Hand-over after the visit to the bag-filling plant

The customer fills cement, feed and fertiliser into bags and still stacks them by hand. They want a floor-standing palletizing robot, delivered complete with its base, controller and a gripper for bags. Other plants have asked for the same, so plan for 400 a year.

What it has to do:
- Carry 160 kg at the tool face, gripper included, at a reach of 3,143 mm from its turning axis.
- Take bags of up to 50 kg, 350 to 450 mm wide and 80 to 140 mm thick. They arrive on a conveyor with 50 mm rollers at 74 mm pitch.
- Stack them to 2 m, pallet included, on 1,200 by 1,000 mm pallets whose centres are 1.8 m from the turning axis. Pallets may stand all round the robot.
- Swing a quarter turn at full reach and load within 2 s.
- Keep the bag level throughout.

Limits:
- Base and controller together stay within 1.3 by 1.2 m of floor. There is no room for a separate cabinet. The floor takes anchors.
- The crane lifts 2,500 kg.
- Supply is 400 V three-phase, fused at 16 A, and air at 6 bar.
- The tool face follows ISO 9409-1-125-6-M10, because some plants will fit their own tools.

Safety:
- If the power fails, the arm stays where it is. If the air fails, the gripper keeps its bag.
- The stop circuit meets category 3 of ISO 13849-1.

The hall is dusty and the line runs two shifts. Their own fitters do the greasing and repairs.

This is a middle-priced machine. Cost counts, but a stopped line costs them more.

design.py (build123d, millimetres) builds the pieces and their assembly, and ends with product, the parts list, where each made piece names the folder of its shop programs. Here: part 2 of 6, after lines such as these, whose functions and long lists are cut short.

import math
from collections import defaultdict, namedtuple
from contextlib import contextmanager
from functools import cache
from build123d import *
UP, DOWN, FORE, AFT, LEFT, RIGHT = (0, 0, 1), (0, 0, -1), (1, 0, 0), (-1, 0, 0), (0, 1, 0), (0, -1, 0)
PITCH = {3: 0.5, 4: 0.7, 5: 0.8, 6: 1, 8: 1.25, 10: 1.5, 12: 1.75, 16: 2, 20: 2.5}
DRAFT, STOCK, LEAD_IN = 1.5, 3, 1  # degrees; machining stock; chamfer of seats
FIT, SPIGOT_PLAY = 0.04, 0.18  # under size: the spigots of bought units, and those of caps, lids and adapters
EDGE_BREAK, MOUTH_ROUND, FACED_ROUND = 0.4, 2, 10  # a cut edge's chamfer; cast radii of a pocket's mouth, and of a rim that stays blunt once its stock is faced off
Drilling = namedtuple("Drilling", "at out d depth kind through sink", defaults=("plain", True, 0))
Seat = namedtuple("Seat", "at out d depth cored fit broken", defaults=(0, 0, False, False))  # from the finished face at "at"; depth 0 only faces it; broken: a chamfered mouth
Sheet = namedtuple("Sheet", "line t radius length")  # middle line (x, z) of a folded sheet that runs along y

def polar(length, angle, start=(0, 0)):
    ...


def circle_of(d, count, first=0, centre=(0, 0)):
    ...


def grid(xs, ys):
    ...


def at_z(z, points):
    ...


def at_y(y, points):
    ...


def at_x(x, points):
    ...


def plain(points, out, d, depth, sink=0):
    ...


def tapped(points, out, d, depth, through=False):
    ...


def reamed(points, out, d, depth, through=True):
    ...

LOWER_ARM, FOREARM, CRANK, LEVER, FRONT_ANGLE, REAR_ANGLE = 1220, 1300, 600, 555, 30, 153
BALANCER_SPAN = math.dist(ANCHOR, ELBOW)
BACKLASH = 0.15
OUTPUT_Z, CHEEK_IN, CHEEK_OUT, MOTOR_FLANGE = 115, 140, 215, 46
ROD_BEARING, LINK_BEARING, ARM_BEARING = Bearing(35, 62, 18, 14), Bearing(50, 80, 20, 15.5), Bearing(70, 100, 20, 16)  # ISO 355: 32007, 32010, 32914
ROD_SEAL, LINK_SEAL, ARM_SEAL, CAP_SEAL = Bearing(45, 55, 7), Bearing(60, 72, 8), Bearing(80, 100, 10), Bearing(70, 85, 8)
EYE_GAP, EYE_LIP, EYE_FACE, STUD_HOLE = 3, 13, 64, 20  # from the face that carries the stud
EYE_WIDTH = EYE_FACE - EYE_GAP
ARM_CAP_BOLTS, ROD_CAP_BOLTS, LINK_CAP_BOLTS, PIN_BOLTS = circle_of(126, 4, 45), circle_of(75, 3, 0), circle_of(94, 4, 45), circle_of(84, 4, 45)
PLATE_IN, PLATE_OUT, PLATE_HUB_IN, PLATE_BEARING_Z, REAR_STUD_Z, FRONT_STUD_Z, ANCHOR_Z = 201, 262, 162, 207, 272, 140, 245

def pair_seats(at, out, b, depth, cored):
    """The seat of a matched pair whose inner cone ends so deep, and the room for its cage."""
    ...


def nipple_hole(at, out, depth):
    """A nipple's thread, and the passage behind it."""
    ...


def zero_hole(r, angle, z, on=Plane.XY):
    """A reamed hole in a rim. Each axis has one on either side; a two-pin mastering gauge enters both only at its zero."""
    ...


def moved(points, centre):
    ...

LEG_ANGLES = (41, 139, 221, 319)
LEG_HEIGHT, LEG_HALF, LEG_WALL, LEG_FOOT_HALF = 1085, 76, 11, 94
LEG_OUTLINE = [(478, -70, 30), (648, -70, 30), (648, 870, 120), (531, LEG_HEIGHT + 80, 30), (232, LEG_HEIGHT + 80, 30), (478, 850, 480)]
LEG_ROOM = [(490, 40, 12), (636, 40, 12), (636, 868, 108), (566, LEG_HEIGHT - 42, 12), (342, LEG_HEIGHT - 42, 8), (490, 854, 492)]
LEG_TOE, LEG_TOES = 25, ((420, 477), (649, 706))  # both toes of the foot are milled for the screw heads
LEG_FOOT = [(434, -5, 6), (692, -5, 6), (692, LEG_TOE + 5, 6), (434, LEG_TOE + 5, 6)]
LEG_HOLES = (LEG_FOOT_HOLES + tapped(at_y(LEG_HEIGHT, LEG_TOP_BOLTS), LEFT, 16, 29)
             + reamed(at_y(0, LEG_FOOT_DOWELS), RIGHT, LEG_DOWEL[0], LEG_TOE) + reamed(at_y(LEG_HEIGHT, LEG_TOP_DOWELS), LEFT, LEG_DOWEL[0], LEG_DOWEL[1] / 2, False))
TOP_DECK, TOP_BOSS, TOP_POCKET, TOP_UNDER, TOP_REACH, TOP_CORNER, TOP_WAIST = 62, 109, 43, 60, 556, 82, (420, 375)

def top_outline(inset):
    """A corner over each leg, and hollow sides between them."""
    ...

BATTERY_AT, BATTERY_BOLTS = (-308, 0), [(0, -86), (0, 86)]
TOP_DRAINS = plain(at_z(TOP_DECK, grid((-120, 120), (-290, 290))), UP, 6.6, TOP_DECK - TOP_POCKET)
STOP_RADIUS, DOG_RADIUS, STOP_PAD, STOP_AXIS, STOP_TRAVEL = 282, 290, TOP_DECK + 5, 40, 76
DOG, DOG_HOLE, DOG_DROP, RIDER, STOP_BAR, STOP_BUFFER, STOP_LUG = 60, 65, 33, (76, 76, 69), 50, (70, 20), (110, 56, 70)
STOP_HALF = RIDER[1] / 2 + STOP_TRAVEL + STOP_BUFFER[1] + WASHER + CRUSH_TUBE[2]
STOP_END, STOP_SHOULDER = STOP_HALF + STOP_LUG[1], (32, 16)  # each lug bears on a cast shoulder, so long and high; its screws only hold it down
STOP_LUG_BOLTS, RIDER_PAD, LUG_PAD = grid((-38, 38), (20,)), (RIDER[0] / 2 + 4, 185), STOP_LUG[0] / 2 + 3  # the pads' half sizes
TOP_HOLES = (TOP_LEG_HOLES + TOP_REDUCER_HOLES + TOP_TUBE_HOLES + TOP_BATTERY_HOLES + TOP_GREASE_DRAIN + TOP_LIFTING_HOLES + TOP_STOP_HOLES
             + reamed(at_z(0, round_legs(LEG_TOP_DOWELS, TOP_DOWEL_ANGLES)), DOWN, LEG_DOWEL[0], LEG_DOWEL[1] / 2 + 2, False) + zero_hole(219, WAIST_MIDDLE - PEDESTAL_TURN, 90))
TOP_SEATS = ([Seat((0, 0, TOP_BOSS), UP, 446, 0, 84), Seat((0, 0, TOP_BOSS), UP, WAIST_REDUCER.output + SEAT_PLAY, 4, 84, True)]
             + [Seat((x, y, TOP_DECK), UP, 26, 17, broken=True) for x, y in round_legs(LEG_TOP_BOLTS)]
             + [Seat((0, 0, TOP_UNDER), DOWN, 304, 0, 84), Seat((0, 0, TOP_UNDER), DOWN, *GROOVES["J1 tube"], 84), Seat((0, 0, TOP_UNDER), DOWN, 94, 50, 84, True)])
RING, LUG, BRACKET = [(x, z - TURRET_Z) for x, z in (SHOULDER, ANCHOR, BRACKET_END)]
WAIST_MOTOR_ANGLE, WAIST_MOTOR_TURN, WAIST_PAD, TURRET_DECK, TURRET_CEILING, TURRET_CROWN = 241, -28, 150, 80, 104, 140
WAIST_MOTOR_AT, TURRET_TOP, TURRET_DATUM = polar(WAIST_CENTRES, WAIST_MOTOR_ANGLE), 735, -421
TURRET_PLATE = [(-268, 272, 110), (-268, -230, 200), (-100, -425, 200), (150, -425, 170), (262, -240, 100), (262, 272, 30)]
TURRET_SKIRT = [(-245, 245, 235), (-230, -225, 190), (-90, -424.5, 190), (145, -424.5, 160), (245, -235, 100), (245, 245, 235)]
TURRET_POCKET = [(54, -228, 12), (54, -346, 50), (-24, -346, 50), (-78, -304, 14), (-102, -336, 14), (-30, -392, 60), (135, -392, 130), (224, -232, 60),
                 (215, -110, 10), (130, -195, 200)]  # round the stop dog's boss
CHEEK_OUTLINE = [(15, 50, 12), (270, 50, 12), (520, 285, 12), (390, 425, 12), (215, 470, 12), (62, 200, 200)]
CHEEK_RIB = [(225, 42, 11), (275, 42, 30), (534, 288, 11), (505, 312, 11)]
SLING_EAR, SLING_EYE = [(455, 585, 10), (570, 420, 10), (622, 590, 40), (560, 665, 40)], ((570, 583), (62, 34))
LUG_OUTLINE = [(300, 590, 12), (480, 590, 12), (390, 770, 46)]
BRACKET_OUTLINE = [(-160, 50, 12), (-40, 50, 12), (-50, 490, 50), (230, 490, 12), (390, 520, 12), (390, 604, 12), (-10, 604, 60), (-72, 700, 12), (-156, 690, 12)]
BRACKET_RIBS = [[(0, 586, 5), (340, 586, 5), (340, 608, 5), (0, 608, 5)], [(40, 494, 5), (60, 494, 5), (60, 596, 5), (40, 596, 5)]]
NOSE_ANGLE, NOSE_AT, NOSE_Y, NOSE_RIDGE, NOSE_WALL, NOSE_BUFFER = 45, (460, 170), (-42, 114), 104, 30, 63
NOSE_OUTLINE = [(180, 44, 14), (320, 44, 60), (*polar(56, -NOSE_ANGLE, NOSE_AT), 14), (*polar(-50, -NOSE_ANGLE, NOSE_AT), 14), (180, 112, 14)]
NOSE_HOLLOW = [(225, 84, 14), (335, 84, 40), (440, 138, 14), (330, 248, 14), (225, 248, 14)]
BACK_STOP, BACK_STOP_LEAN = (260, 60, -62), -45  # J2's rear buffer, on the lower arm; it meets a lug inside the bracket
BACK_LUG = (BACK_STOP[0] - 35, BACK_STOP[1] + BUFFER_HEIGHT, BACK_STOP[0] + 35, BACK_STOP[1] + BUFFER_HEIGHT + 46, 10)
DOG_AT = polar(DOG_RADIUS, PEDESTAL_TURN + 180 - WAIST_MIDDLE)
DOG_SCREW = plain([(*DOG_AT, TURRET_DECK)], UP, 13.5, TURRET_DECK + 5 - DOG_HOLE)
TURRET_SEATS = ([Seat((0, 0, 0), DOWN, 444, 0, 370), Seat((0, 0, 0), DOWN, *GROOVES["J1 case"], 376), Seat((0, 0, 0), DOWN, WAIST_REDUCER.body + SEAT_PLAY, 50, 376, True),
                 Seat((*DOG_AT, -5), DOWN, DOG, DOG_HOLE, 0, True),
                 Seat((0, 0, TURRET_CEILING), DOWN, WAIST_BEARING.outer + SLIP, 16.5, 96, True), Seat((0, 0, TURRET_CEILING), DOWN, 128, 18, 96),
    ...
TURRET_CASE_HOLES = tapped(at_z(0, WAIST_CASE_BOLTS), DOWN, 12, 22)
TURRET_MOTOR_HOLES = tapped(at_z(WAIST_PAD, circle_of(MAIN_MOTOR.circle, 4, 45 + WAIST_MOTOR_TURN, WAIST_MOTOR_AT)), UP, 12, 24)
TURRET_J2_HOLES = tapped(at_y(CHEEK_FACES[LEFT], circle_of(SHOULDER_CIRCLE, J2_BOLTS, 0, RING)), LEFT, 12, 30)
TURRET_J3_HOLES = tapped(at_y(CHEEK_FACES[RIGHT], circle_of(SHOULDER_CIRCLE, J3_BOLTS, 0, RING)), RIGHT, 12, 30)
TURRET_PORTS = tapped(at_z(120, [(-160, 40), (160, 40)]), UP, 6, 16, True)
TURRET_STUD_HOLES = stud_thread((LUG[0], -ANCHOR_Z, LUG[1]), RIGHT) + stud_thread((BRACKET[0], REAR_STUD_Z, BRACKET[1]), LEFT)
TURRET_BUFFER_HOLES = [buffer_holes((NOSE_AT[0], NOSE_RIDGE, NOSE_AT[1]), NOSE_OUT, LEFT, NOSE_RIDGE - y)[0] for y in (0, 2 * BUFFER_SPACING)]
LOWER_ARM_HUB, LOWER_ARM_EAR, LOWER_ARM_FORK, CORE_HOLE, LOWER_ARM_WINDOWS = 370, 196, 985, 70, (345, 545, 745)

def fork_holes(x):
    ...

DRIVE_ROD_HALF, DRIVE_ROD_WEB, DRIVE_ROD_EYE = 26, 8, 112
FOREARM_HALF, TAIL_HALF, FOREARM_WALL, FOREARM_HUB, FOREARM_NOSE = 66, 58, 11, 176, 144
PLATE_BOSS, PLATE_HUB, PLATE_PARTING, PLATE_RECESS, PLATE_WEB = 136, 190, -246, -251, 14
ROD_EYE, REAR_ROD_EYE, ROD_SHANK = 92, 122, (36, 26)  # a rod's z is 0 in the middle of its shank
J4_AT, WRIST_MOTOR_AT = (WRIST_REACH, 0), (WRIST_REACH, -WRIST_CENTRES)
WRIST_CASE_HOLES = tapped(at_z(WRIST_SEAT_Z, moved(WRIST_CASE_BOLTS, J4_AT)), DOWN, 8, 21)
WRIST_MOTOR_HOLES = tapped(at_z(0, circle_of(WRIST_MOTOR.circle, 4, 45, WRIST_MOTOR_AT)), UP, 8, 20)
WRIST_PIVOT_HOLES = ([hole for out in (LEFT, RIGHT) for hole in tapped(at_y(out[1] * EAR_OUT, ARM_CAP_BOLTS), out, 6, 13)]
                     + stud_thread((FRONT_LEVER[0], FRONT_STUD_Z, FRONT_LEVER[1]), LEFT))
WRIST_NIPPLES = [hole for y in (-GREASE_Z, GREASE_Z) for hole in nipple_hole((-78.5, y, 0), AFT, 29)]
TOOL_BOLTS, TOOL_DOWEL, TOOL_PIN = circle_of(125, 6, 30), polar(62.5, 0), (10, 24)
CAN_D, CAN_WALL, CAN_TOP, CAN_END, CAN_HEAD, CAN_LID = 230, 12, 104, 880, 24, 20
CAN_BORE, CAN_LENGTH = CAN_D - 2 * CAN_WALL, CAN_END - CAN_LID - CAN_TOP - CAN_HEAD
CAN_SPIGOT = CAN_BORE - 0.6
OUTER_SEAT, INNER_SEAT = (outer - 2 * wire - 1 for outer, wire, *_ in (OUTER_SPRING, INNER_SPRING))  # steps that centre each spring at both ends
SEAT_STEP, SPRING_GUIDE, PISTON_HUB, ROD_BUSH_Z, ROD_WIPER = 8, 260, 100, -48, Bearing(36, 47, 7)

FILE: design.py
CAN_LID_PROFILE = [(44, ROD_BUSH_Z, 1), (INNER_SEAT, ROD_BUSH_Z, 5), (INNER_SEAT, -5 - SEAT_STEP), (OUTER_SEAT, -5 - SEAT_STEP, 2), (OUTER_SEAT, -5), (CAN_SPIGOT, -5, 1), (CAN_SPIGOT, 0),
                   (CAN_D, 0), (CAN_D, CAN_LID, 1), (ROD_WIPER.outer, CAN_LID, 0.5), (ROD_WIPER.outer, CAN_LID - ROD_WIPER.width), (44, CAN_LID - ROD_WIPER.width)]
CAN_BOLTS = circle_of(CAN_D - CAN_WALL, 12, 15)
CAN_TUBE_HOLES = tapped(at_z(CAN_LENGTH, CAN_BOLTS), UP, 6, 17)
CAN_LID_HOLES = plain(at_z(CAN_LID, CAN_BOLTS), UP, 6.6, CAN_LID)
CAN_PORTS = [*nipple_hole((0, -36, CAN_LID), UP, 30), Drilling((0, 36, CAN_LID), UP, 5, 30),
             *(Drilling((0, y, ROD_BUSH_Z), DOWN, 8, 42, through=False) for y in (-36, 36))]  # grease and vent, drilled from both sides
# A matched pair in each eye holds the can sideways at both ends. The anchor eye narrows toward the rod, and so clears J3's motor flange at full lean
ANCHOR_EYE, ANCHOR_EYE_TAPER, EYE_SIZE, TOP_EYE_CORNER = 76, 12, 88, 12
ROD_STUD, ROD_STUD_IN_EYE = 55, 25
BALANCER_ROD, PISTON, SPRING_SEAT = 700, 22, -10
ROD_FLATS = (32, 14)  # a spanner draws the rod onto its eye with 300 N m and thread locker, so that the preloaded stud feels little of the springs' swing
PISTON_PROFILE = [(21, 0), (44, 0), (44, SPRING_SEAT - PISTON, 1), (CAN_BORE - 1.2, SPRING_SEAT - PISTON, 2), (CAN_BORE - 1.2, SPRING_SEAT, 1), (PISTON_HUB, SPRING_SEAT),
                  (PISTON_HUB, PISTON + 12, 3), (36, PISTON + 12, 0.5), (36, PISTON), (21, PISTON)]
PISTON_VENTS = plain(at_z(PISTON + 12, circle_of(72, 6)), UP, 16, 2 * PISTON + 12 - SPRING_SEAT)  # 1,200 mm2: under 10 mbar across the plate at full speed
# To fit or take off the balancer, two M16 x 130 jacking screws, threaded to the head, replace the plugs in these threads. They bear on the spring plate and hold the rod out,
# so that the eyes are free of load at any lean up to 45 degrees, forward or back. On site it comes off only with the arm 44 degrees back, over its rear buffer
JACK_HOLES = tapped(at_z(0, [(0, -72), (0, 72)]), DOWN, 16, CAN_HEAD + 4, True)
STRIP_GROOVE = (CAN_BORE - 3.2, SPRING_SEAT - 16, SPRING_SEAT - 6)  # diameter, from, to: for the 1.5 mm strip that guides the plate in the can
SPRING_GUIDE_PROFILE = [(PISTON_HUB, 0, 1), (OUTER_SEAT, 0), (OUTER_SEAT, SEAT_STEP, 1), (INNER_SEAT, SEAT_STEP), (INNER_SEAT, SPRING_GUIDE, 5), (PISTON_HUB, SPRING_GUIDE, 1)]
BALANCER_ROD_PROFILE = [(0, 0), (35.94, 0, 1), (35.94, BALANCER_ROD, 1), (0, BALANCER_ROD)]
BALANCER_ROD_HOLES = tapped([(0, 0, 0)], DOWN, 20, 32) + tapped([(0, 0, BALANCER_ROD)], UP, 20, 34)
PISTON_Z = BALANCER_SPAN - ANCHOR_EYE - BALANCER_ROD - PISTON
OUTER_FITTED = CAN_END - CAN_LID - 5 - PISTON_Z - SPRING_SEAT
INNER_FITTED = OUTER_FITTED - 2 * SEAT_STEP
SPRING_PLACES = {"Inner spring": (PISTON_Z + SPRING_SEAT + SEAT_STEP, INNER_FITTED), "Outer spring": (PISTON_Z + SPRING_SEAT, OUTER_FITTED)}
EYE_SEATS = [*pair_seats((0, 0, EYE_WIDTH), UP, ROD_BEARING, EYE_FACE - EYE_LIP, 0), Seat((0, 0, EYE_WIDTH), UP, ROD_SEAL.outer, EYE_WIDTH + 0.5, 0, True)]
EYE_CAP_HOLES = tapped(at_z(EYE_WIDTH, ROD_CAP_BOLTS), UP, 4, 10)
TOP_EYE_HOLES = tapped([(CAN_TOP, 0, EYE_WIDTH / 2)], FORE, 20, 36) + EYE_CAP_HOLES
ANCHOR_EYE_HOLES = tapped([(ANCHOR_EYE, 0, EYE_WIDTH / 2)], FORE, 20, ROD_STUD_IN_EYE + 4) + EYE_CAP_HOLES

# ---- Gripper: from the tool face; the bag lies along y
ADAPTER, SPREADER = 40, (156, 520, 20)  # the spreader carries the rails' load to the adapter, at 25 MPa in the fastest swing
DECK_TOP = -ADAPTER - SPREADER[2]
ADAPTER_PROFILE = [(60, -ADAPTER, 1), (156, -ADAPTER, 1), (156, 0, 1), (80 - SPIGOT_PLAY, 0), (80 - SPIGOT_PLAY, 5, 1), (60, 5, 1)]
ADAPTER_SLOT = (34, 28)  # for the hose and the cable
ADAPTER_HOLES = plain(at_z(0, TOOL_BOLTS), UP, 11, ADAPTER) + reamed(at_z(0, [TOOL_DOWEL]), UP, 10, 14, False)
DECK_T, DECK_LENGTH = 8, 660
DECK_UNDER = DECK_TOP - DECK_T
DECK = Sheet([(-280, 40), (-280, DECK_T / 2), (280, DECK_T / 2), (280, 40)], DECK_T, 14, DECK_LENGTH)  # drawn across the gripper
DECK_FLAT = DECK.line[-1][0] - DECK_T / 2 - DECK.radius  # half the width between its bends
RAIL, RAIL_Y, RAIL_BOLTS = (30, 40), 245, (-310, -110, 110, 310)
# Adapter and spreader stay on the wrist. The finished gripper goes onto them on a dowel and a diamond pin, with six screws into its rails and four into its deck, all driven from above
SPREADER_BOLTS, SPREADER_DECK_BOLTS, SPREADER_DOWELS = (-56, 0, 56), grid((-56, 56), (-140, 140)), grid((0,), (-190, 190))
JAW_X, JAW_Z, JAW_SHAFT = 262, -158, 20
SLIDE_T, SLIDE_BOLTS, SLIDE_TRAVEL = 10, (-180, -60, 20), 24
SLIDE_Y = RAIL_Y + RAIL[0] / 2
SLIDE_RISE = DECK_UNDER - RAIL[1] / 2 - JAW_Z
SLIDE_OUTLINE = [(-225, 88, 6), (-225, 45, 6), (-110, 35, 40), (-62, -34, 20), (66, -34, 20), (66, 88, 6)]
FLANGE_BEARING_BOLTS, INSERT_SET = [(-45, 0), (45, 0)], tapped([(15, 0, 29)], FORE, 6, 6, True)  # UCFL204
SLIDE_HOLES = tapped(at_z(SLIDE_T / 2, FLANGE_BEARING_BOLTS), UP, 10, SLIDE_T, True)
RAIL_HOLES = (tapped([(x, 0, RAIL[1] / 2) for x in RAIL_BOLTS], UP, 8, 16) + tapped([(x, 0, RAIL[1] / 2) for x in SPREADER_BOLTS], UP, 10, 25)
              + tapped([(side * (JAW_X + x), RAIL[0] / 2, 0) for side in (-1, 1) for x in SLIDE_BOLTS], LEFT, 8, 18))
JAW_ARM_T, JAW_ARM_Y, JAW_PUSH, JAW_FOOT = 15, (-222, -148, 148, 222), (42, -132), (28, -226)
JAW_ARM_OUTLINE = [(-22, 22, 20), (-22, -20, 20), (24, -120, 120), (12, JAW_FOOT[1]), (44, JAW_FOOT[1]), (68, -110, 160), (22, 22, 20)]
JAW_ARM_SET = tapped([(0, 22, 0)], LEFT, 6, 13, True)
JAW_ARM_HOLES = (reamed([(0, 0, JAW_ARM_T / 2)], UP, JAW_SHAFT, JAW_ARM_T) + reamed([(*JAW_PUSH, JAW_ARM_T / 2)], UP, 16, JAW_ARM_T)
                 + tapped([(*JAW_FOOT, 0)], RIGHT, 8, 20) + JAW_ARM_SET)
JAW_SHAFT_PROFILE = [(0, -305), (19.95, -305, 1), (19.95, 305, 1), (0, 305)]
PUSH_ROD_HALF = JAW_ARM_Y[-1] + JAW_ARM_T / 2
PUSH_ROD_PROFILE = [(0, -PUSH_ROD_HALF), (15.95, -PUSH_ROD_HALF, 0.5), (15.95, PUSH_ROD_HALF, 0.5), (0, PUSH_ROD_HALF)]
PUSH_ROD_HOLES = tapped([(0, 0, PUSH_ROD_HALF)], UP, 8, 18) + tapped([(0, 0, -PUSH_ROD_HALF)], DOWN, 8, 18)
TINE_BAR, TINE_COUNT, TINE_PITCH = (40, 570, 20), 8, 74
TINE_YS = [(k - (TINE_COUNT - 1) / 2) * TINE_PITCH for k in range(TINE_COUNT)]
TINE_D, TINE_TOP, TINE_DROP, TINE_REACH, TINE_BEND, TINE_THREAD = 16, 18, 139, 250, 34, 58  # cold-drawn bar
TINE_BAR_BOLTS = plain([(0, y, -TINE_BAR[2]) for y in JAW_ARM_Y], DOWN, 9, TINE_BAR[2])
TINE_BAR_HOLES = TINE_BAR_BOLTS + plain([(0, y, 0) for y in TINE_YS], UP, TINE_D + 0.5, TINE_BAR[2])
CYLINDER_X, CYLINDER_Y, CYLINDER_DROP, CYLINDER_STROKE = -62, 82, 42, 50
CYLINDER_REAR, CYLINDER_FRONT = (CYLINDER_X, DECK_UNDER - CYLINDER_DROP), (JAW_X + JAW_PUSH[0], JAW_Z + JAW_PUSH[1])
CYLINDER_SPAN, CYLINDER_PORT, CYLINDER_PORTS = math.dist(CYLINDER_REAR, CYLINDER_FRONT), 47, (105, 215)
CLEVIS_BOLTS, CLEVIS_HALF, CLEVIS_BASE = grid((-24, 24), (0,)), 15, 8
GUIDE_X, GUIDE_DROP, GUIDE = 205, 300, (140, 560, 3)
POST_Y, POST_T, POST_BOLTS, GUIDE_ROWS = 185, 15, (-43, -17), (-45, 45)  # a post's x is 0 on the guide's outer face
POST_X, GUIDE_TRAVEL = GUIDE_X + GUIDE[2], (-50, 45)  # slots set the guides 310 to 500 apart; the hold-down alone keeps narrower bags
POST_OUTLINE = [(-54, 0), (-54, -60, 60), (0, -215, 20), (0, -370), (17, -370), (26, -205, 60), (-6, -112, 60), (-6, 0)]
POST_HOLES = tapped([(x, 0, 0) for x in POST_BOLTS], LEFT, 8, 18) + tapped([(0, y - GUIDE_DROP, 0) for y in GUIDE_ROWS], AFT, 6, 11)
GUIDE_BOLTS = grid(GUIDE_ROWS, (-POST_Y, POST_Y))
PRESS_Z, PRESS_STROKE, PRESS_BOLTS, PRESS_FEET = -330, 100, grid((-20, 20), (0,)), grid((-98, 98), (-12, 12))
PRESS_PORT, PRESS_PORTS = 68, (-70, -210)
RAM_THREADS = tapped(at_z(0, PRESS_BOLTS), DOWN, 6, 12, True)
PRESS_PLATE = Sheet([(-150, 16), (-125, -1.5), (125, -1.5), (150, 16)], 3, 4, 440)
VALVE_AT, VALVE_SIZE, VALVE_BOLTS = (-250, 0), (90, 130, 52), grid((-30, 30), (-74, 74))
CLAMP_SCREW, TOOL_CLAMP_X, TOOL_CLAMP_RISE = 17, -92, 32
VALVE_PORTS, DECK_PORTS = grid((-16, 16), (-36, 0, 36)), [(190, 90)]


def across(points):
    """Points of the gripper in the deck's own frame."""
    return [(y, -x) for x, y in points]


def both_jaws(points):
    return [(side * x, side * y) for side in (1, -1) for x, y in points]


DECK_HOLES = (tapped(at_z(0, across(PRESS_FEET + moved(VALVE_BOLTS, VALVE_AT) + [(TOOL_CLAMP_X - CLAMP_SCREW, 0)])), DOWN, 6, DECK_T, True)
              + tapped(at_z(0, across(both_jaws(moved(CLEVIS_BOLTS, (CYLINDER_X, CYLINDER_Y))) + SPREADER_DECK_BOLTS)), DOWN, 8, DECK_T, True)
              + plain(at_z(0, across(grid(RAIL_BOLTS, (-RAIL_Y, RAIL_Y)))), DOWN, 9, DECK_T) + plain(at_z(0, across(grid(SPREADER_BOLTS, (-RAIL_Y, RAIL_Y)))), DOWN, 11, DECK_T)
              + reamed(at_z(0, across(SPREADER_DOWELS)), DOWN, 10, DECK_T))
SPREADER_HOLES = (plain(at_z(0, SPREADER_DECK_BOLTS), DOWN, 9, SPREADER[2]) + reamed(at_z(0, SPREADER_DOWELS), DOWN, 10, SPREADER[2])
                  + plain(at_z(0, TOOL_BOLTS + grid(SPREADER_BOLTS, (-RAIL_Y, RAIL_Y)) + both_jaws(moved(CLEVIS_BOLTS[1:], (CYLINDER_X, CYLINDER_Y)))), DOWN, 11, SPREADER[2]))

# ---- Holes that bolt the castings to their machining fixtures


def through_both(points, half, wall):
    """Holes through the two side walls of a hollow link."""
    return [Drilling((x, y, out[2] * half), out, 8, wall) for x, y in points for out in (UP, DOWN)]


LEG_FIXTURE = through_both([(525, 110), (600, 110), (455, 985), (545, 985)], LEG_HALF, LEG_WALL)
LOWER_ARM_FIXTURE = plain(at_z(-100, [(0, -22), (0, 22)]), DOWN, 8, 32) + through_both([(720, -125), (720, -10)], 80, 14)
FOREARM_FIXTURE = through_both([(-390, 80)], TAIL_HALF, FOREARM_WALL) + through_both([(100, 225), (1150, 0)], FOREARM_HALF, FOREARM_WALL)
CRANK_FIXTURE = plain(at_z(50, [(0, -24), (0, 24)]), DOWN, 8, 22) + plain(at_z(54, [(365, -5), (365, 45)]), DOWN, 8, 32)
DRIVE_ROD_FIXTURE = plain(at_z(DRIVE_ROD_WEB, [(130, 62), (560, 145), (LOWER_ARM - 130, 62)]), UP, 8, 2 * DRIVE_ROD_WEB)
PLATE_FIXTURE = plain([*at_z(PLATE_RECESS, [polar(430, FRONT_ANGLE), polar(150, FRONT_ANGLE)]), (*polar(430, REAR_ANGLE), 3 - PLATE_OUT)], DOWN, 8, PLATE_WEB)
REAR_ROD_FIXTURE = plain(at_z(ROD_SHANK[1] / 2, [(100, 0), (LOWER_ARM - 100, 0)]), UP, 6.6, ROD_SHANK[1])
FRONT_ROD_FIXTURE = plain(at_z(ROD_SHANK[1] / 2, [(100, 0), (FOREARM - 100, 0)]), UP, 6.6, ROD_SHANK[1])
TURRET_FIXTURE = plain(at_z(TURRET_DECK, [(-205, 205), (-165, 236), (222, 240)]), UP, 8, 40) + plain(at_z(TURRET_DECK, [(20, -360), (100, -330), (170, -280)]), UP, 8, 26)
TURRET_SIDE_FIXTURE = plain(at_y(198, [(-70, 185), (-130, 185), (-130, 530), (-125, 590), (10, 540), (195, 560)]), LEFT, 8, 40)
WRIST_FIXTURE = plain(at_z(-70, [(132, 76), (132, -76)]), UP, 8, 16)
WRIST_PAD_FIXTURE = plain(at_z(STOCK, moved([(0, -86), (90, 0)], WRIST_MOTOR_AT)), UP, 9.5, 95)
WRIST_SIDE_FIXTURE = plain(at_y(134, [(168, 22), (190, 128), (298, 30), (298, 170), (384, 237)]), LEFT, 8, 38)

# ---- Cable clamps and guards. A clamp's plane lies on its face, x along the cable.
CLAMP_BORE, MAIN_BUNDLE, LOW_CLAMP, HIGH_CLAMP = 16, 30, 24, 66
CHEEK_CLAMPS = [Plane((165, out[1] * 202, 170), FORE, out) for out in (LEFT, RIGHT)]
POST_CLAMP = Plane((-108, 198, 450), UP, LEFT)
ROD_SADDLE, SADDLE_BOLTS = Sheet([(-30, 16), (-30, 1), (30, 1), (30, 16)], 2, 2, 150), [(0, -50), (0, 50)]
ROD_CLAMPS = [Plane((x, 0, -ROD_SHANK[1] / 2 - rise), along, DOWN) for x, along, rise in ((290, FORE, ROD_SADDLE.t), (LOWER_ARM / 2, FORE, 0), (LOWER_ARM - 290, AFT, ROD_SADDLE.t))]
SADDLES_ON = [Plane(plane.from_local_coords((CLAMP_SCREW - SADDLE_BOLTS[1][1], 0, -ROD_SADDLE.t)), -plane.y_dir, DOWN) for plane in ROD_CLAMPS[::2]]
PLATE_CLAMP = Plane((*polar(230, REAR_ANGLE), 3 - PLATE_OUT), (*polar(1, REAR_ANGLE), 0), DOWN)
FOREARM_CLAMP = Plane((1010, 12, -FOREARM_HALF), FORE, DOWN)
WRIST_CLAMP = Plane((245, 62, -4), RIGHT, UP)
# The J4 tube alone carries the rotary union. A shoulder screw in the slot of its torque arm keeps the stator from turning, and leaves it 6 mm up and down and 3 mm along the arm
UNION_ON, UNION_PIN, UNION_TOP, UNION_END, UNION_FACE, UNION_PORT = Plane((*J4_AT, -4)), (-52, 0), 32, -112, 24, 9
COUPLER_ON, COUPLER_BOLTS, COUPLER_HALF = Plane((-116, 198, 290), UP, LEFT), grid((-22, 22), (0,)), 10  # the arm's harness plugs in here, under the post guard
COUPLER_PORTS = {"J4 motor": (13, 72), "J4 encoder": (-13, 72), "tool io": (-13, 46), "tool air": (13, 46)}
WAIST_CLAMP_BOLTS, WAIST_CLAMP_RISE = [(-70, 0), (70, 0)], 20
ELBOW_GUARD_SHIFT = 60  # the guard is screwed to the hub's milled face, and reaches along the plate's rear arm
ELBOW_GUARD, ELBOW_GUARD_BOLTS = Sheet([(-88, 1), (-60, 1), (-60, 96), (60, 96), (60, 1), (88, 1)], 2, 2, 230), [(-77, -ELBOW_GUARD_SHIFT), (77, -ELBOW_GUARD_SHIFT)]
POST_GUARD, POST_GUARD_BOLTS = Sheet([(-80, 92), (0, 92), (0, 1), (28, 1)], 2, 2, 190), [(17, -70), (17, 70)]
FENCE, FENCE_BOLTS = Sheet([(0, 100), (0, 1), (28, 1)], 2, 2, 200), [(17, -80), (17, 80)]
ELBOW_GUARD_ON = Plane((*polar(ELBOW_GUARD_SHIFT, REAR_ANGLE), -PLATE_OUT), (*polar(1, REAR_ANGLE + 90), 0), DOWN)
POST_GUARD_ON, FENCE_ON = Plane((-84, 198, 335), FORE, LEFT), Plane((80, 260, TURRET_DECK), RIGHT, UP)


def threads_under(plane, points, d=6, depth=16, through=False):
    return tapped([tuple(plane.from_local_coords(p)) for p in points], tuple(plane.z_dir), d, depth, through)


def clamp_threads(planes):
    return [hole for plane in planes for hole in threads_under(plane, [(CLAMP_SCREW, 0)], depth=14)]


TURRET_CABLE_HOLES = (clamp_threads([*CHEEK_CLAMPS, POST_CLAMP]) + threads_under(POST_GUARD_ON, POST_GUARD_BOLTS) + threads_under(FENCE_ON, FENCE_BOLTS)
                      + threads_under(COUPLER_ON, COUPLER_BOLTS) + threads_under(Plane.XY.offset(TURRET_CROWN), WAIST_CLAMP_BOLTS, depth=10))
PLATE_CLAMP_HOLES = threads_under(PLATE_CLAMP, [(CLAMP_SCREW, 0)], 6, 14, True) + threads_under(ELBOW_GUARD_ON, ELBOW_GUARD_BOLTS)
REAR_ROD_CLAMP_HOLES = clamp_threads(ROD_CLAMPS[1:2]) + [hole for plane in SADDLES_ON for hole in threads_under(plane, SADDLE_BOLTS, depth=14)]
TURRET_ZERO_HOLES = zero_hole(244.5, 0, 20) + [hole for z in (-156, 156) for hole in zero_hole(197.5, 0, z, Plane.XZ.shift_origin((RING[0], 0, RING[1])))]
TURRET_HOLES = TURRET_CASE_HOLES + TURRET_MOTOR_HOLES + TURRET_J2_HOLES + TURRET_J3_HOLES + TURRET_STUD_HOLES + TURRET_BUFFER_HOLES + TURRET_CABLE_HOLES + TURRET_ZERO_HOLES + DOG_SCREW
FOREARM_HOLES = fork_holes(-CRANK) + threads_under(FOREARM_CLAMP, [(CLAMP_SCREW, 0)], 6, FOREARM_WALL, True)
WRIST_HOLES = (WRIST_CASE_HOLES + WRIST_MOTOR_HOLES + WRIST_PIVOT_HOLES + WRIST_NIPPLES + clamp_threads([WRIST_CLAMP])
               + threads_under(UNION_ON, [UNION_PIN], depth=14) + zero_hole(123.5, 0, -105, Plane((*J4_AT, 0))))

# ---- Controller: from the floor plate, its door toward -y. The tray is its floor; tray, front and back are sealed to the shell with a bead of PU.
# A filter fan keeps it under pressure, and the air leaves through a filter behind the door's louvres. The braking resistor hangs outside and gives its 1.1 kW to the hall;
CABINET_W, CABINET_D, CABINET_H, TRAY_Z, PANEL_H, MOUNT_Y = 616, 470, 565, 60, 502, 180
SIDE, PANEL_Z, SHEET_PLAY = CABINET_W / 2 - 1, TRAY_Z + PANEL_H / 2, 0.5  # play a side, which the screws draw shut
INSIDE = SIDE - 1 - SHEET_PLAY
CABINET = Sheet([(-SIDE - 33, 1), (-SIDE, 1), (-SIDE, CABINET_H - 1), (SIDE, CABINET_H - 1), (SIDE, 1), (SIDE + 33, 1)], 2, 2, CABINET_D)
PANEL = Sheet([(1 - INSIDE, 26), (1 - INSIDE, 1), (INSIDE - 1, 1), (INSIDE - 1, 26)], 2, 2, PANEL_H)
TRAY = Sheet([(1.5 - INSIDE, -36), (1.5 - INSIDE, -1.5), (INSIDE - 1.5, -1.5), (INSIDE - 1.5, -36)], 3, 3, CABINET_D)
TRAY_RAIL = Sheet([(-20, -38), (-20, -1.5), (20, -1.5), (20, -38)], 3, 3, 2 * INSIDE - 14)  # two of them keep the loaded tray flat within 0.2 mm
DOOR, DOOR_LAP, GASKET, GASKET_SHUT = (470, 490, 2), 23, (20, 3), 2  # the door lifts straight out between the legs
DOOR_BOLTS = [(x * (DOOR[0] - DOOR_LAP) / 2, y * (DOOR[1] - DOOR_LAP) / 2) for x, y in grid((-1, 0, 1), (-1, 0, 1)) if x or y]
LOUVRES_AT, BOWS_AT, BOW_SPAN, BOW_RISE = (107, 0), [(-45, 200), (-45, -205)], 96, 32
LOUVRE_COLUMNS, LOUVRE_TIERS = [(30, 2, 46), (-61, 1, 40)], (-95, 95)  # a wide and a narrow grille: place, columns, length of the slots
LOUVRE_WIDTH, LOUVRE_ROWS, LOUVRE_PITCH = 6, 17, 10
LOUVRES = [(at, length) for x, columns, length in LOUVRE_COLUMNS
           for at in moved(grid([x + (k - (columns - 1) / 2) * (length + LOUVRE_PITCH) for k in range(columns)], LOUVRE_TIERS), LOUVRES_AT)]
FRONT_ON, BACK_ON = Plane((0, -CABINET_D / 2, PANEL_Z), AFT, LEFT), Plane((0, CABINET_D / 2, PANEL_Z), FORE, RIGHT)
DOOR_ON, MOUNT_ON, TRAY_ON = FRONT_ON.offset(-GASKET_SHUT - DOOR[2]), Plane((0, MOUNT_Y, PANEL_Z), AFT, LEFT), Plane((0, 0, TRAY_Z))
CLINCH_HOLE = 6.4  # for self-clinching nuts M5
PANEL_NUTS = [hole for out in (FORE, AFT) for hole in plain(at_x(out[0] * INSIDE, grid((-215, 0, 215), (16,))), out, CLINCH_HOLE, 2)]
TRAY_SIDE_NUTS = [hole for out in (FORE, AFT) for hole in plain(at_x(out[0] * INSIDE, grid((-215, 0, 215), (-23,))), out, CLINCH_HOLE, 3)]
DOOR_NUTS = plain(at_z(0, DOOR_BOLTS), DOWN, CLINCH_HOLE, 2)
BOW_THREADS = tapped(at_z(0, grid((-BOW_SPAN / 2, BOW_SPAN / 2), (0,))), DOWN, 5, 12)
BOW_BOLTS = [p for at in BOWS_AT for p in moved([hole.at[:2] for hole in BOW_THREADS], at)]
CABINET_BOLTS = [Drilling((math.copysign(CABINET_W / 2, p.X), p.Y, p.Z), FORE if p.X > 0 else AFT, 6, 2)
                 for on, holes in ((FRONT_ON, PANEL_NUTS), (BACK_ON, PANEL_NUTS), (MOUNT_ON, PANEL_NUTS), (TRAY_ON, TRAY_SIDE_NUTS))
                 for p in (on.from_local_coords(hole.at) for hole in holes)]
Housing = namedtuple("Housing", "width depth height")
EARTH_TERMINALS, EARTH_PITCH = 11, 14
EARTH_BAR, SAFETY_RELAY, EXIT_FILTER = Housing(EARTH_TERMINALS * EARTH_PITCH, 16, 18), Housing(45, 100, 110), Housing(176, 376, 14)
TRANSFORMER, AMPLIFIER, BREAKER = Housing(200, 300, 300), Housing(230, 300, 150), Housing(45, 97, 92)
CONTACTOR, SUPPLY, PROCESSOR, BATTERY = Housing(72, 90, 90), Housing(65, 124, 127), Housing(120, 190, 64), Housing(76, 136, 42)
RESISTOR, DUMP_VALVE = Housing(350, 270, 130), Housing(60, 110, 100)
TRANSFORMER_AT, TRANSFORMER_CORE, TRANSFORMER_FOOT, RAILS_Y = (-190, 20), (103, 250, 250), 5, (-112, 112)  # core 3UI 150/103
TRANSFORMER_BOLTS, TRAY_RAIL_BOLTS = grid((-88, 88), RAILS_Y), (-50, 0, 290)  # its four bolts pass through both rails
ON_TRAY = {"Servo amplifier": (AMPLIFIER, (148, -44)), "Earth bar": (EARTH_BAR, (-93, -175))}
ON_MOUNT = [("Contactor", CONTACTOR, (-248, 450)), ("Contactor", CONTACTOR, (-142, 450)), ("Safety relay", SAFETY_RELAY, (-25, 335)),
            ("Power supply", SUPPLY, (-25, 185)), ("Processor", PROCESSOR, (220, 420))]
# Breaker and stop button are in a box on the roof, 650 over the floor and clear of the legs. The mains end there
SWITCH_HALF, SWITCH_H, SWITCH_D, HANDLE_Z, BREAKER_X, STOP_X, BREAKER_SHAFT = 112, 168, 130, 64, -45, 45, 8

SWITCH_ON, SWITCH_INSIDE = Plane((160, (SWITCH_D - CABINET_D) / 2, CABINET_H)), SWITCH_HALF - 1 - SHEET_PLAY
SWITCH_BOX = Sheet([(-SWITCH_HALF - 24, 1), (-SWITCH_HALF, 1), (-SWITCH_HALF, SWITCH_H - 1), (SWITCH_HALF, SWITCH_H - 1), (SWITCH_HALF, 1), (SWITCH_HALF + 24, 1)], 2, 2, SWITCH_D)
SWITCH_LID = Sheet([(1 - SWITCH_INSIDE, 24), (1 - SWITCH_INSIDE, 1), (SWITCH_INSIDE - 1, 1), (SWITCH_INSIDE - 1, 24)], 2, 2, SWITCH_H - 3)
SWITCH_FRONT_ON, SWITCH_BACK_ON = (Plane((0, way * SWITCH_D / 2, SWITCH_LID.length / 2), (way, 0, 0), (0, -way, 0)) for way in (-1, 1))
SWITCH_LID_NUTS = [hole for out in (FORE, AFT) for hole in plain(at_x(out[0] * SWITCH_INSIDE, grid((-55, 55), (15,))), out, CLINCH_HOLE, 2)]
SWITCH_SIDE_BOLTS = [Drilling((math.copysign(SWITCH_HALF + 1, p.X), p.Y, p.Z), FORE if p.X > 0 else AFT, 6, 2)
                     for on in (SWITCH_FRONT_ON, SWITCH_BACK_ON) for p in (on.from_local_coords(hole.at) for hole in SWITCH_LID_NUTS)]
SWITCH_FEET, BREAKER_AT = grid((-SWITCH_HALF - 14, SWITCH_HALF + 14), (-35, 35)), (BREAKER_X, HANDLE_Z - SWITCH_LID.length / 2)
INLET_AT, GROMMET, GROMMETS_AT = (SWITCH_HALF + 1, 0, 135), 54, [(BREAKER_X, 17), (STOP_X, 25)]
BOARD, BOARD_AT, BOARD_BOLTS, BOARD_RISE = (230, 120, 1.6), (27, 488), grid((-110, -37, 37, 110), (-55, 55)), 8
# Nets of the stop board's plugs, from pin 1 on. No two plugs of one pitch have as many pins.
BOARD_PLUGS = {
    "24 V": ("J1", ["VIN", "VIN", None, "0V", "0V"]),
    "stop button": ("J2", ["TEST1", "CAB1", "TEST2", "CAB2"]),
    "contactors": ("J3", ["KM1", "0V", "RESET", "MIRROR", None, "KM2", "0V", "MIRROR", "DROPPED"]),
    "amplifier": ("J4", ["RUN", "LOGIC", "0V", "BRAKE"]),
    "processor": ("J5", ["DATA_A", "DATA_B", "RUN", "PERMIT", "MODE", "START", "CPU", "0V", None, "IO", "0V"]),
    "fan": ("J6", ["FAN", "0V"]),
    "gate": ("J7", ["AUTO1", "IN1", "AUTO2", "IN2", None]),
    "brake poles": ("J8", ["BRAKE", None, "HOLD"]),
    "safety relay": ("J9", ["SAFE", "0V", "TEST1", "IN1", "TEST2", "IN2", "FEEDBACK", "SAFE", "RUN", "COIL", "KM1", "COIL", "KM2"]),
    "operator box": ("J10", ["PEND1", "AUTO1", "TEACH1", "PEND2", "AUTO2", "TEACH2", "SAFE", "RESET", "MODE", "START"]),
    "pendant": ("J11", ["CAB1", "PEND1", "CAB2", "PEND2", "TEACH1", "IN1", "TEACH2", "IN2", "MODE", "RESET", "DATA_A", "DATA_B", "CPU", "0V"]),
    "dump valve": ("J12", ["KM1", "KM2", "0V", None, "DROPPED", "FEEDBACK"]),
}
HOOD, HOOD_WINDOW, HOOD_CLAMP, HOOD_BOLTS = Housing(100, 160, 98), (90, 150), 64, grid((-60, 60), (-68, 68))
HOOD_ON, BATTERY_ENTRY, EARTH_ENTRY = Plane((CABINET_W / 2, 0, 344), RIGHT, FORE), (90, 85), (-250, -190)  # the hood's mouth faces down, over a drip loop
ENTRY_SEAL, ENTRY_COLLAR = (40, 29, 16), 12
WALL_CLAMP = Plane((CABINET_W / 2, 165, 440), UP, FORE)
RESISTOR_ON, RESISTOR_NECK, RESISTOR_NECK_AT = Plane((-CABINET_W / 2, -14, 225), RIGHT, AFT), 40, (146, 80)
DUMP_VALVE_ON = Plane((CABINET_W / 2, -150, 150), LEFT, FORE)
GATE_AT, AIR_AT, DUMP_CABLE_AT = (-180, 400), (-165, 290), (-130, 400)
SOCKETS_AT, NETWORK_AT = {"operator box": (-155, 510), "pendant": (-105, 510), "line": (-155, 455)}, (-105, 455)
FAN_ON, FAN_CUTOUT, FAN_DEPTH, FAN_BOLTS = Plane((160, CABINET_D / 2, 200), FORE, RIGHT), 224, 100, grid((-120, 120), (-120, 120))
DOOR_EARTH, SHELL_EARTH = Drilling((-20, 20, 2), UP, 5, 2), Drilling((1 - SIDE, -165, 190), FORE, 5, 2)  # for self-clinching studs M5
SWITCH_EARTH = Drilling((SWITCH_HALF - 1, 0, 80), AFT, 5, SWITCH_BOX.t)  # the switch box's own stud
EARTH_TAB = (9, 0, 10)
TOOTHED_WASHER = (10, 5.3, 1)  # DIN 6798 A for M5: diameter, bore, height when tightened


def unit_bolts(unit):
    return grid((-unit.width / 2 - 8, unit.width / 2 + 8), (12 - unit.depth / 2, unit.depth / 2 - 12) if unit.depth > 150 else (0,))


def on_mount(at, rise=0):
    return Plane((at[0], MOUNT_Y - rise, at[1]), FORE, RIGHT)


def in_panel(plane, points):
    """Points of a unit, as they lie in the mounting panel."""
    return [tuple(MOUNT_ON.to_local_coords(plane.from_local_coords(p)))[:2] for p in points]


MOUNT_NUTS = PANEL_NUTS + plain(at_z(0, [p for _, unit, at in ON_MOUNT for p in in_panel(on_mount(at), unit_bolts(unit))]), DOWN, CLINCH_HOLE, 2)
STANDOFF_HOLES = plain(at_z(0, in_panel(on_mount(BOARD_AT), BOARD_BOLTS)), DOWN, 4.2, 2)
SHELL_NUTS = [hole for on, bolts in ((HOOD_ON, HOOD_BOLTS), (WALL_CLAMP, [(CLAMP_SCREW, 0)]), (RESISTOR_ON, unit_bolts(RESISTOR)), (DUMP_VALVE_ON, unit_bolts(DUMP_VALVE)), (SWITCH_ON, SWITCH_FEET))
              for hole in plain([tuple(on.from_local_coords(p)) for p in bolts], tuple(on.z_dir), CLINCH_HOLE, 2)]
SWITCH_BACK_NUTS = SWITCH_LID_NUTS + plain(at_z(2, moved(unit_bolts(BREAKER), BREAKER_AT)), UP, CLINCH_HOLE, 2)
TRAY_RAIL_NUTS = plain(at_z(0, across(grid(TRAY_RAIL_BOLTS, (0,)))), UP, CLINCH_HOLE, TRAY_RAIL.t)
FAN_IN_BACK = tuple(BACK_ON.to_local_coords(FAN_ON.origin))[:2]
FAN_NUTS = plain(at_z(0, moved(FAN_BOLTS, FAN_IN_BACK)), DOWN, CLINCH_HOLE, 2)
FILTER_STUDS = plain(at_z(DOOR[2], moved(unit_bolts(EXIT_FILTER), LOUVRES_AT)), UP, 5, 2)
TRAY_NUTS = TRAY_SIDE_NUTS + plain(at_z(0, [p for unit, at in ON_TRAY.values() for p in moved(unit_bolts(unit), at)]), UP, CLINCH_HOLE, 3)
BOX_H, BOX_GLAND, LID_HALF = 205, (-30, 0), 67 - SHEET_PLAY
BATTERY_BOX = Sheet([(-98, -1), (-68, -1), (-68, -BOX_H), (-0.3, -BOX_H)], 2, 2, 132)
BATTERY_LID = Sheet([(1 - LID_HALF, 24), (1 - LID_HALF, 1), (LID_HALF - 1, 1), (LID_HALF - 1, 24)], 2, 2, BOX_H - 8)
LIDS_ON = [Plane((0, way * BATTERY_BOX.length / 2, 1 - BOX_H / 2), (way, 0, 0), (0, -way, 0)) for way in (1, -1)]
LID_SIDE_NUTS = [hole for out in (FORE, AFT) for hole in plain(at_x(out[0] * LID_HALF, grid((-70, 70), (15,))), out, CLINCH_HOLE, 2)]
BATTERY_BOX_BOLTS = [Drilling((p.X - 2, p.Y, p.Z), AFT, 6, 2) for on in LIDS_ON for p in (on.from_local_coords(h.at) for h in LID_SIDE_NUTS) if p.X < 0]
LID_NUTS = LID_SIDE_NUTS + plain(at_z(2, unit_bolts(BATTERY)), UP, CLINCH_HOLE, 2)

# ---- Features. Each works on the part that is being built, in the plane "on".
CUT = Mode.SUBTRACT
BASE = (Align.CENTER, Align.CENTER, Align.MIN)


def outline(corners):
    """The face inside a polygon whose corners are rounded."""
    points, ends = [Vector(*c[:2]) for c in corners], []
    for k, corner in enumerate(corners):
        p, radius = points[k], corner[2] if len(corner) > 2 else 0
        a, b = (points[k - 1] - p).normalized(), (points[(k + 1) % len(points)] - p).normalized()
        half = math.acos(max(-1, a.dot(b))) / 2
        ends.append((p + a * (radius / math.tan(half)), p + (a + b).normalized() * (radius / math.sin(half) - radius), p + b * (radius / math.tan(half))) if radius else (p,))
    edges = []
    for k, end in enumerate(ends):
        edges += [Edge.make_three_point_arc(*end)] if len(end) > 1 else []
        edges.append(Edge.make_line(end[-1], ends[(k + 1) % len(ends)][0]))
    face = Face(Wire(edges))
    return face if face.normal_at().Z > 0 else outline(corners[::-1])


def oblong(x0, y0, x1, y1, radius=0):
    return [(x0, y0, radius), (x1, y0, radius), (x1, y1, radius), (x0, y1, radius)]


def turned_by(corners, angle, centre=(0, 0)):
    return [(*polar(c[1], angle + 90, polar(c[0], angle, centre)), *c[2:]) for c in corners]


def chamfered(profile):
    """A turned profile as points (radius, z), with its chamfers."""
    points, out = [Vector(c[0] / 2, c[1]) for c in profile], []
    for k, corner in enumerate(profile):
        p = points[k]
        out += [p + (points[(k + way) % len(points)] - p).normalized() * corner[2] for way in (-1, 1)] if len(corner) > 2 else [p]
    return [(p.X, p.Y) for p in out]


def turn(profile, at=(0, 0), on=Plane.XY, mode=Mode.ADD):
    add(on * Pos(*at) * Solid.revolve(Plane.XZ * outline(chamfered(profile)), 360, Axis.Z), mode=mode)


def rod(d, z0, z1, at=((0, 0),), on=Plane.XY, mode=Mode.ADD):
    add([on * Pos(x, y, z0) * Solid.make_cylinder(d / 2, z1 - z0) for x, y in at], mode=mode)


def ring(d, bore, z0, z1, mode=Mode.ADD):
    turn([(bore, z0), (d, z0), (d, z1), (bore, z1)], mode=mode)


def prism(corners, z0, z1, on=Plane.XY, mode=Mode.ADD):
    extrude(on.offset(z0) * outline(corners), z1 - z0, dir=on.z_dir, mode=mode)


def slab(corners, z0, z1, edge=0, parting=None, on=Plane.XY, mode=Mode.ADD):
    """A cast plate: drafted both ways from its parting, with rounded edges."""
    parting = (z0 + z1) / 2 if parting is None else parting
    halves = []
    for height in (z1 - parting, z0 - parting):
        if height:
            half = Solid.extrude_taper(outline(corners), (0, 0, abs(height)), DRAFT)
            half = half.fillet(edge, half.faces().sort_by(Axis.Z)[-1].edges()) if edge else half
            halves.append(half if height > 0 else half.mirror(Plane.XY))
    add(on.offset(parting) * (halves[0].fuse(halves[1]) if len(halves) > 1 else halves[0]), mode=mode)


def boss(d, z0, z1, at=(0, 0), edge=4, parting=None, on=Plane.XY, mode=Mode.ADD, faced=None):
    """A round cast boss or pocket, d across at its parting. faced: the end, UP or DOWN, whose milled rim lies open to the hand."""
    parting = (z0 + z1) / 2 if parting is None else parting
    radii = {z0: FACED_ROUND if faced == DOWN else edge, z1: FACED_ROUND if faced == UP else edge, parting: 0}
    rim = [(d / 2 - abs(z - parting) * math.tan(math.radians(DRAFT)), z, radii[z]) for z in sorted(radii)]
    add(on * Pos(*at) * Rot(0, 0, 100) * Solid.revolve(Plane.XZ * outline([(0, z0), *rim, (0, z1)]), 360, Axis.Z), mode=mode)


def round_mouths(part, *planes):
    """Rounds the mouths of the pockets and windows in those faces."""
    for plane in planes:
        faces = [face for face in part.faces().filter_by(plane) if abs(plane.to_local_coords(face.center()).Z) < 1e-3]
        fillet([edge for face in faces for wire in face.inner_wires() for edge in wire.edges()], MOUTH_ROUND)


def cast_hole(d, z0, z1, at=(0, 0), parting=0, on=Plane.XY):
    """A hole that the two halves of the mould leave, narrowest at the parting."""
    widen = 2 * math.tan(math.radians(DRAFT))
    turn([(0, z0), (d + widen * (parting - z0), z0), (d, parting), (d + widen * (z1 - parting), z1), (0, z1)], at, on, CUT)


def beam(rows, radius, parting=0, mode=Mode.ADD):
    """A cast beam along x, lofted through drafted sections (x, y0, y1, z0, z1) with round corners."""
    slope, sections = math.tan(math.radians(DRAFT + 0.5)), []
    for x, y0, y1, z0, z1 in rows:
        low, high = (parting - z0) * slope, (z1 - parting) * slope
        corners = [(y0, parting), (y0 + low, z0, radius), (y1 - low, z0, radius), (y1, parting), (y1 - high, z1, radius), (y0 + high, z1, radius)]
        sections.append(Plane.YZ.offset(x) * outline(corners))
    loft(sections, ruled=True, mode=mode)


def machine(seats):
    """Faces, counterbores and bearing seats; those that fit get a lead-in."""
    for s in seats:
        mouth = [(s.d, -LEAD_IN), (s.d + 2 * LEAD_IN, 0), (s.d + 2 * LEAD_IN, STOCK + 3)] if s.fit or s.broken else [(s.d, STOCK + 3)]
        turn([(0, -s.depth), (s.d, -s.depth), *mouth, (0, STOCK + 3)], on=Plane(s.at, z_dir=s.out), mode=CUT)


def drill_size(hole):
    """The drill for a hole, and the depth of its full diameter."""
    if hole.kind == "tap":
        return round(hole.d - PITCH[hole.d], 2), hole.depth + (0 if hole.through else 3 * PITCH[hole.d])
    if hole.kind == "ream":
        return hole.d - 0.25, hole.depth + (0 if hole.through else 0.5)
    return hole.d, hole.depth


def drill(holes):
    tools = []
    for h in holes:
        d, depth = drill_size(h)
        mouth = [(h.sink, 0.5), (h.sink, 0), (h.d, (h.d - h.sink) / 2)] if h.sink else [(h.d, 0.5)]
        shoulder = [(h.d, -h.depth), (d, -h.depth)] if d < h.d else []
        end = [(h.d, -h.depth - 0.5), (0, -h.depth - 0.5)] if h.through else [*shoulder, (d, -depth), (0, -depth - 0.3 * d)]
        tools.append(Plane(h.at, z_dir=h.out) * Solid.revolve(Plane.XZ * outline(chamfered([(0, 0.5), *mouth, *end])), 360, Axis.Z))
    if tools:
        add(tools, mode=CUT)


def fold(sheet):
    """A folded sheet, from its middle line."""
    line, sides = [Vector(*p) for p in sheet.line], ([], [])
    ways = [(b - a).normalized() for a, b in zip(line, line[1:])]
    for p, before, after in zip(line, [ways[0], *ways], [*ways, ways[-1]]):
        mitre = Vector(0, 0, 1).cross(before + after) / (1 + before.dot(after))
        bend = before.cross(after).Z
        for side, sign in zip(sides, (1, -1)):
            q = p + mitre * (sign * sheet.t / 2)
            side.append((q.X, q.Y, 0 if abs(bend) < 1e-6 else sheet.radius + sheet.t * (bend * sign < 0)))
    prism(sides[0] + sides[1][::-1], -sheet.length / 2, sheet.length / 2, Plane.XZ)


def cut_teeth(gear):
    """Involute tooth gaps, 20 degrees, from z = 0; a tooth stands on +x."""
    pitch = gear.module * gear.teeth / 2
    base, root, tip = pitch * math.cos(math.radians(20)), pitch - 1.25 * gear.module, pitch + 1.1 * gear.module

    def half_gap(r):
        involute = [math.tan(a) - a for a in (math.acos(min(1, base / r)), math.radians(20))]
        return math.degrees((math.pi * gear.module / 4 + BACKLASH / 2) / pitch + involute[0] - involute[1])

    flanks = [[polar(r, side * half_gap(r)) for r in (root, pitch, tip)] for side in (-1, 1)]
    gap = Face(Wire([*(Edge.make_three_point_arc(*f) for f in flanks), *(Edge.make_line(flanks[0][k], flanks[1][k]) for k in (0, 2))]))
    tool = Solid.extrude(Pos(0, 0, -1) * gap, (0, 0, gear.width + 2))
    add([Rot(0, 0, 360 * (k + 0.5) / gear.teeth) * tool for k in range(gear.teeth)], mode=CUT)


def turned_piece(profile, holes=()):
    with BuildPart() as piece:
        with BuildSketch(Plane.XZ):
            add(outline(chamfered(profile)))
        revolve(axis=Axis.Z)
        drill(holes)
    return piece.part


# ---- Castings. "skin" is the outside as cast, "core" the sand inside it with its prints.
@cache
def leg_skin():
    with BuildPart() as leg:
        slab(LEG_OUTLINE, -LEG_HALF, LEG_HALF, 26)
        slab(oblong(200, -STOCK - 2, 700, LEG_HEIGHT + STOCK + 2, 5), -90, 90, mode=Mode.INTERSECT)
        slab(LEG_FOOT, -LEG_FOOT_HALF, LEG_FOOT_HALF, 2)
    return leg.part


@cache
def leg_core():
    with BuildPart() as core:
        slab(LEG_ROOM, LEG_WALL - LEG_HALF, LEG_HALF - LEG_WALL, 16)
        rod(CORE_HOLE, -60, 70, [(562, 0)], Plane.XZ)
        rod(CORE_HOLE, -LEG_HEIGHT - 70, 70 - LEG_HEIGHT, [(445, 0)], Plane.XZ)
    return core.part


@cache
def make_leg():
    with BuildPart() as leg:
        add(leg_skin())
        add(leg_core(), mode=CUT)
        prism(oblong(200, 0, 700, LEG_HEIGHT), -130, 130, mode=Mode.INTERSECT)
        for x0, x1 in LEG_TOES:
            prism(oblong(x0, LEG_TOE, x1, LEG_TOE + 21, 10), -130, 130, mode=CUT)
        drill(LEG_FIXTURE + LEG_HOLES)
    return leg.part


def stop_patch(half, y0, y1, radius=6):
    """A stretch of the pedestal's top under the J1 stop."""
    return oblong(STOP_RADIUS - half, min(y0, y1), STOP_RADIUS + half, max(y0, y1), radius)


@cache
def pedestal_top_skin():
    with BuildPart() as top:
        slab(top_outline(0), 2, TOP_DECK, 8, TOP_POCKET + 4)
        slab(top_outline(20), 0, TOP_POCKET, 8, 0, mode=CUT)
        round_mouths(top, Plane.XY.offset(2))
        boss(440, TOP_DECK - 5, TOP_BOSS + STOCK, parting=TOP_DECK - 5, faced=UP)
        slab(stop_patch(RIDER_PAD[0], -RIDER_PAD[1], RIDER_PAD[1]), TOP_DECK - 5, STOP_PAD + STOCK, 1, TOP_DECK - 5)
        for way in (1, -1):
            slab(stop_patch(LUG_PAD, way * (STOP_HALF - 3), way * (STOP_END + 8)), TOP_DECK - 5, STOP_PAD + STOCK, 1, TOP_DECK - 5)
            slab(stop_patch(LUG_PAD + 2, way * (STOP_END - STOCK), way * (STOP_END + STOP_SHOULDER[0])), TOP_DECK - 5, STOP_PAD + STOP_SHOULDER[1], 2, TOP_DECK - 5)
            slab(stop_patch(LUG_PAD, way * (STOP_HALF + 2), way * (STOP_HALF + 40), 16), 20, TOP_POCKET + 2, 4, TOP_POCKET + 2)
        for angle in LEG_ANGLES:  # pads and ribs
            slab(turned_by(oblong(322, -74, TOP_REACH - 10, 74, 24), angle), -STOCK, TOP_POCKET + 2, 2, TOP_POCKET + 2)
            slab(turned_by(oblong(392, -52, 482, 52, 16), angle), -STOCK - 1, TOP_POCKET, 8, -STOCK - 1, mode=CUT)
            slab(turned_by(oblong(176, -16, 335, 16, 8), angle), 6, TOP_POCKET + 2, 5, TOP_POCKET + 2)
        for at in moved(BATTERY_BOLTS, BATTERY_AT):
            boss(28, -STOCK, TOP_POCKET + 2, at, 2, TOP_POCKET + 2)
    return top.part


@cache
def pedestal_top_core():
    with BuildPart() as core:
        boss(340, 10, TOP_UNDER - STOCK, edge=8, parting=TOP_POCKET + 4)
        boss(88, 20, 150, parting=TOP_POCKET + 4)
    return core.part


@cache
def make_pedestal_top():
    with BuildPart() as top:
        add(pedestal_top_skin())
        add(pedestal_top_core(), mode=CUT)
        split(bisect_by=Plane.XY)
        machine(TOP_SEATS)
        prism(stop_patch(LUG_PAD + 3, -STOP_END, STOP_END, 0), STOP_PAD, STOP_PAD + STOP_SHOULDER[1] + 1, mode=CUT)
        drill(TOP_HOLES + TOP_DRAINS)
    return top.part


def turret_nose():
    with BuildPart() as nose:
        slab(NOSE_OUTLINE, -NOSE_Y[1], -NOSE_Y[0], 6, -NOSE_RIDGE, Plane.XZ)
        slab(NOSE_HOLLOW, NOSE_WALL - NOSE_Y[1], -NOSE_WALL - NOSE_Y[0], 8, on=Plane.XZ, mode=CUT)
    return nose.part


@cache
def turret_skin():
    side = Plane.XZ
    with BuildPart() as turret:
        slab(TURRET_PLATE, 40, TURRET_DECK, 7)
        slab(TURRET_SKIRT, -5, 50, 8, 50)
        slab(TURRET_POCKET, -6, 54, 8, -6, mode=CUT)
        boss(DOG - 2 * STOCK, -6, DOG_HOLE - 5 - STOCK, DOG_AT, 6, -6, mode=CUT)
        boss(424, 70, 120, edge=14, parting=70)
        boss(180, 110, TURRET_CROWN, edge=8, parting=110)
        slab(turned_by(oblong(-94, -94, 94, 94, 22), WAIST_MOTOR_TURN, WAIST_MOTOR_AT), 70, WAIST_PAD + STOCK, 3, 70)
        add(turret_nose())
        for way in (1, -1):
            boss(396, *sorted((way * CHEEK_IN, way * (CHEEK_OUT + STOCK))), RING, parting=way * 178, on=side)
            slab(CHEEK_OUTLINE, *sorted((way * 154, way * 202)), 8, on=side)
            slab(CHEEK_RIB, *sorted((way * 144, way * 212)), 8, on=side)
        slab(SLING_EAR, -196, -160, 6, on=side)
        with BuildSketch(side.offset(-200)):
            with Locations(SLING_EYE[0]):
                SlotOverall(*SLING_EYE[1], rotation=100)
        extrude(amount=44, mode=CUT)
        slab(LUG_OUTLINE, 150, 206, 8, on=side)
        boss(70, 178, ANCHOR_Z + STOCK, LUG, 2, 178, side)
        slab(BRACKET_OUTLINE, -198, -158, 8, on=side)
        for rib, half in zip(BRACKET_RIBS, (33, 29)):
            slab(rib, -178 - half, -178 + half, 3, on=side)
        slab(turned_by(oblong(*BACK_LUG), 90 - BACK_STOP_LEAN, RING), -170, -36, 5, -170, side)
        boss(112, -204, -152, BRACKET, on=side)
        boss(72, -REAR_STUD_Z - STOCK, -200, BRACKET, 2, -200, side)
        for x, y0, y1 in ((BRACKET[0], 156, 266), (LUG[0], -198, -158)):  # pads that it stands on while the reducer's seat is milled
            slab(oblong(x - 17, y0, x + 17, y1, 6), TURRET_TOP - 36, TURRET_TOP, 1, TURRET_TOP - 36)
        for way in (1, -1):
            cast_hole(320, *sorted((way * 130, way * 225)), RING, way * 178, side)
    return turret.part


@cache
def turret_core():
    with BuildPart() as core:  # the J1 gear room
        boss(383, -50, TURRET_CEILING, edge=3, parting=-50)
        boss(390, 54, TURRET_CEILING, edge=3)
        rod(100, 90, 200)
        boss(164, 36, 122, WAIST_MOTOR_AT, 12)
        rod(108, 100, 200, [WAIST_MOTOR_AT])
    return core.part


@cache
def make_turret():
    with BuildPart() as turret:
        add(turret_skin())
        add(turret_core(), mode=CUT)
        prism(oblong(-200, -440, 260, TURRET_DATUM), -10, 90, mode=CUT)  # datum face for boring the cheeks
        machine(TURRET_SEATS)
        drill(TURRET_FIXTURE + TURRET_SIDE_FIXTURE + TURRET_PORTS + TURRET_HOLES)
    return turret.part
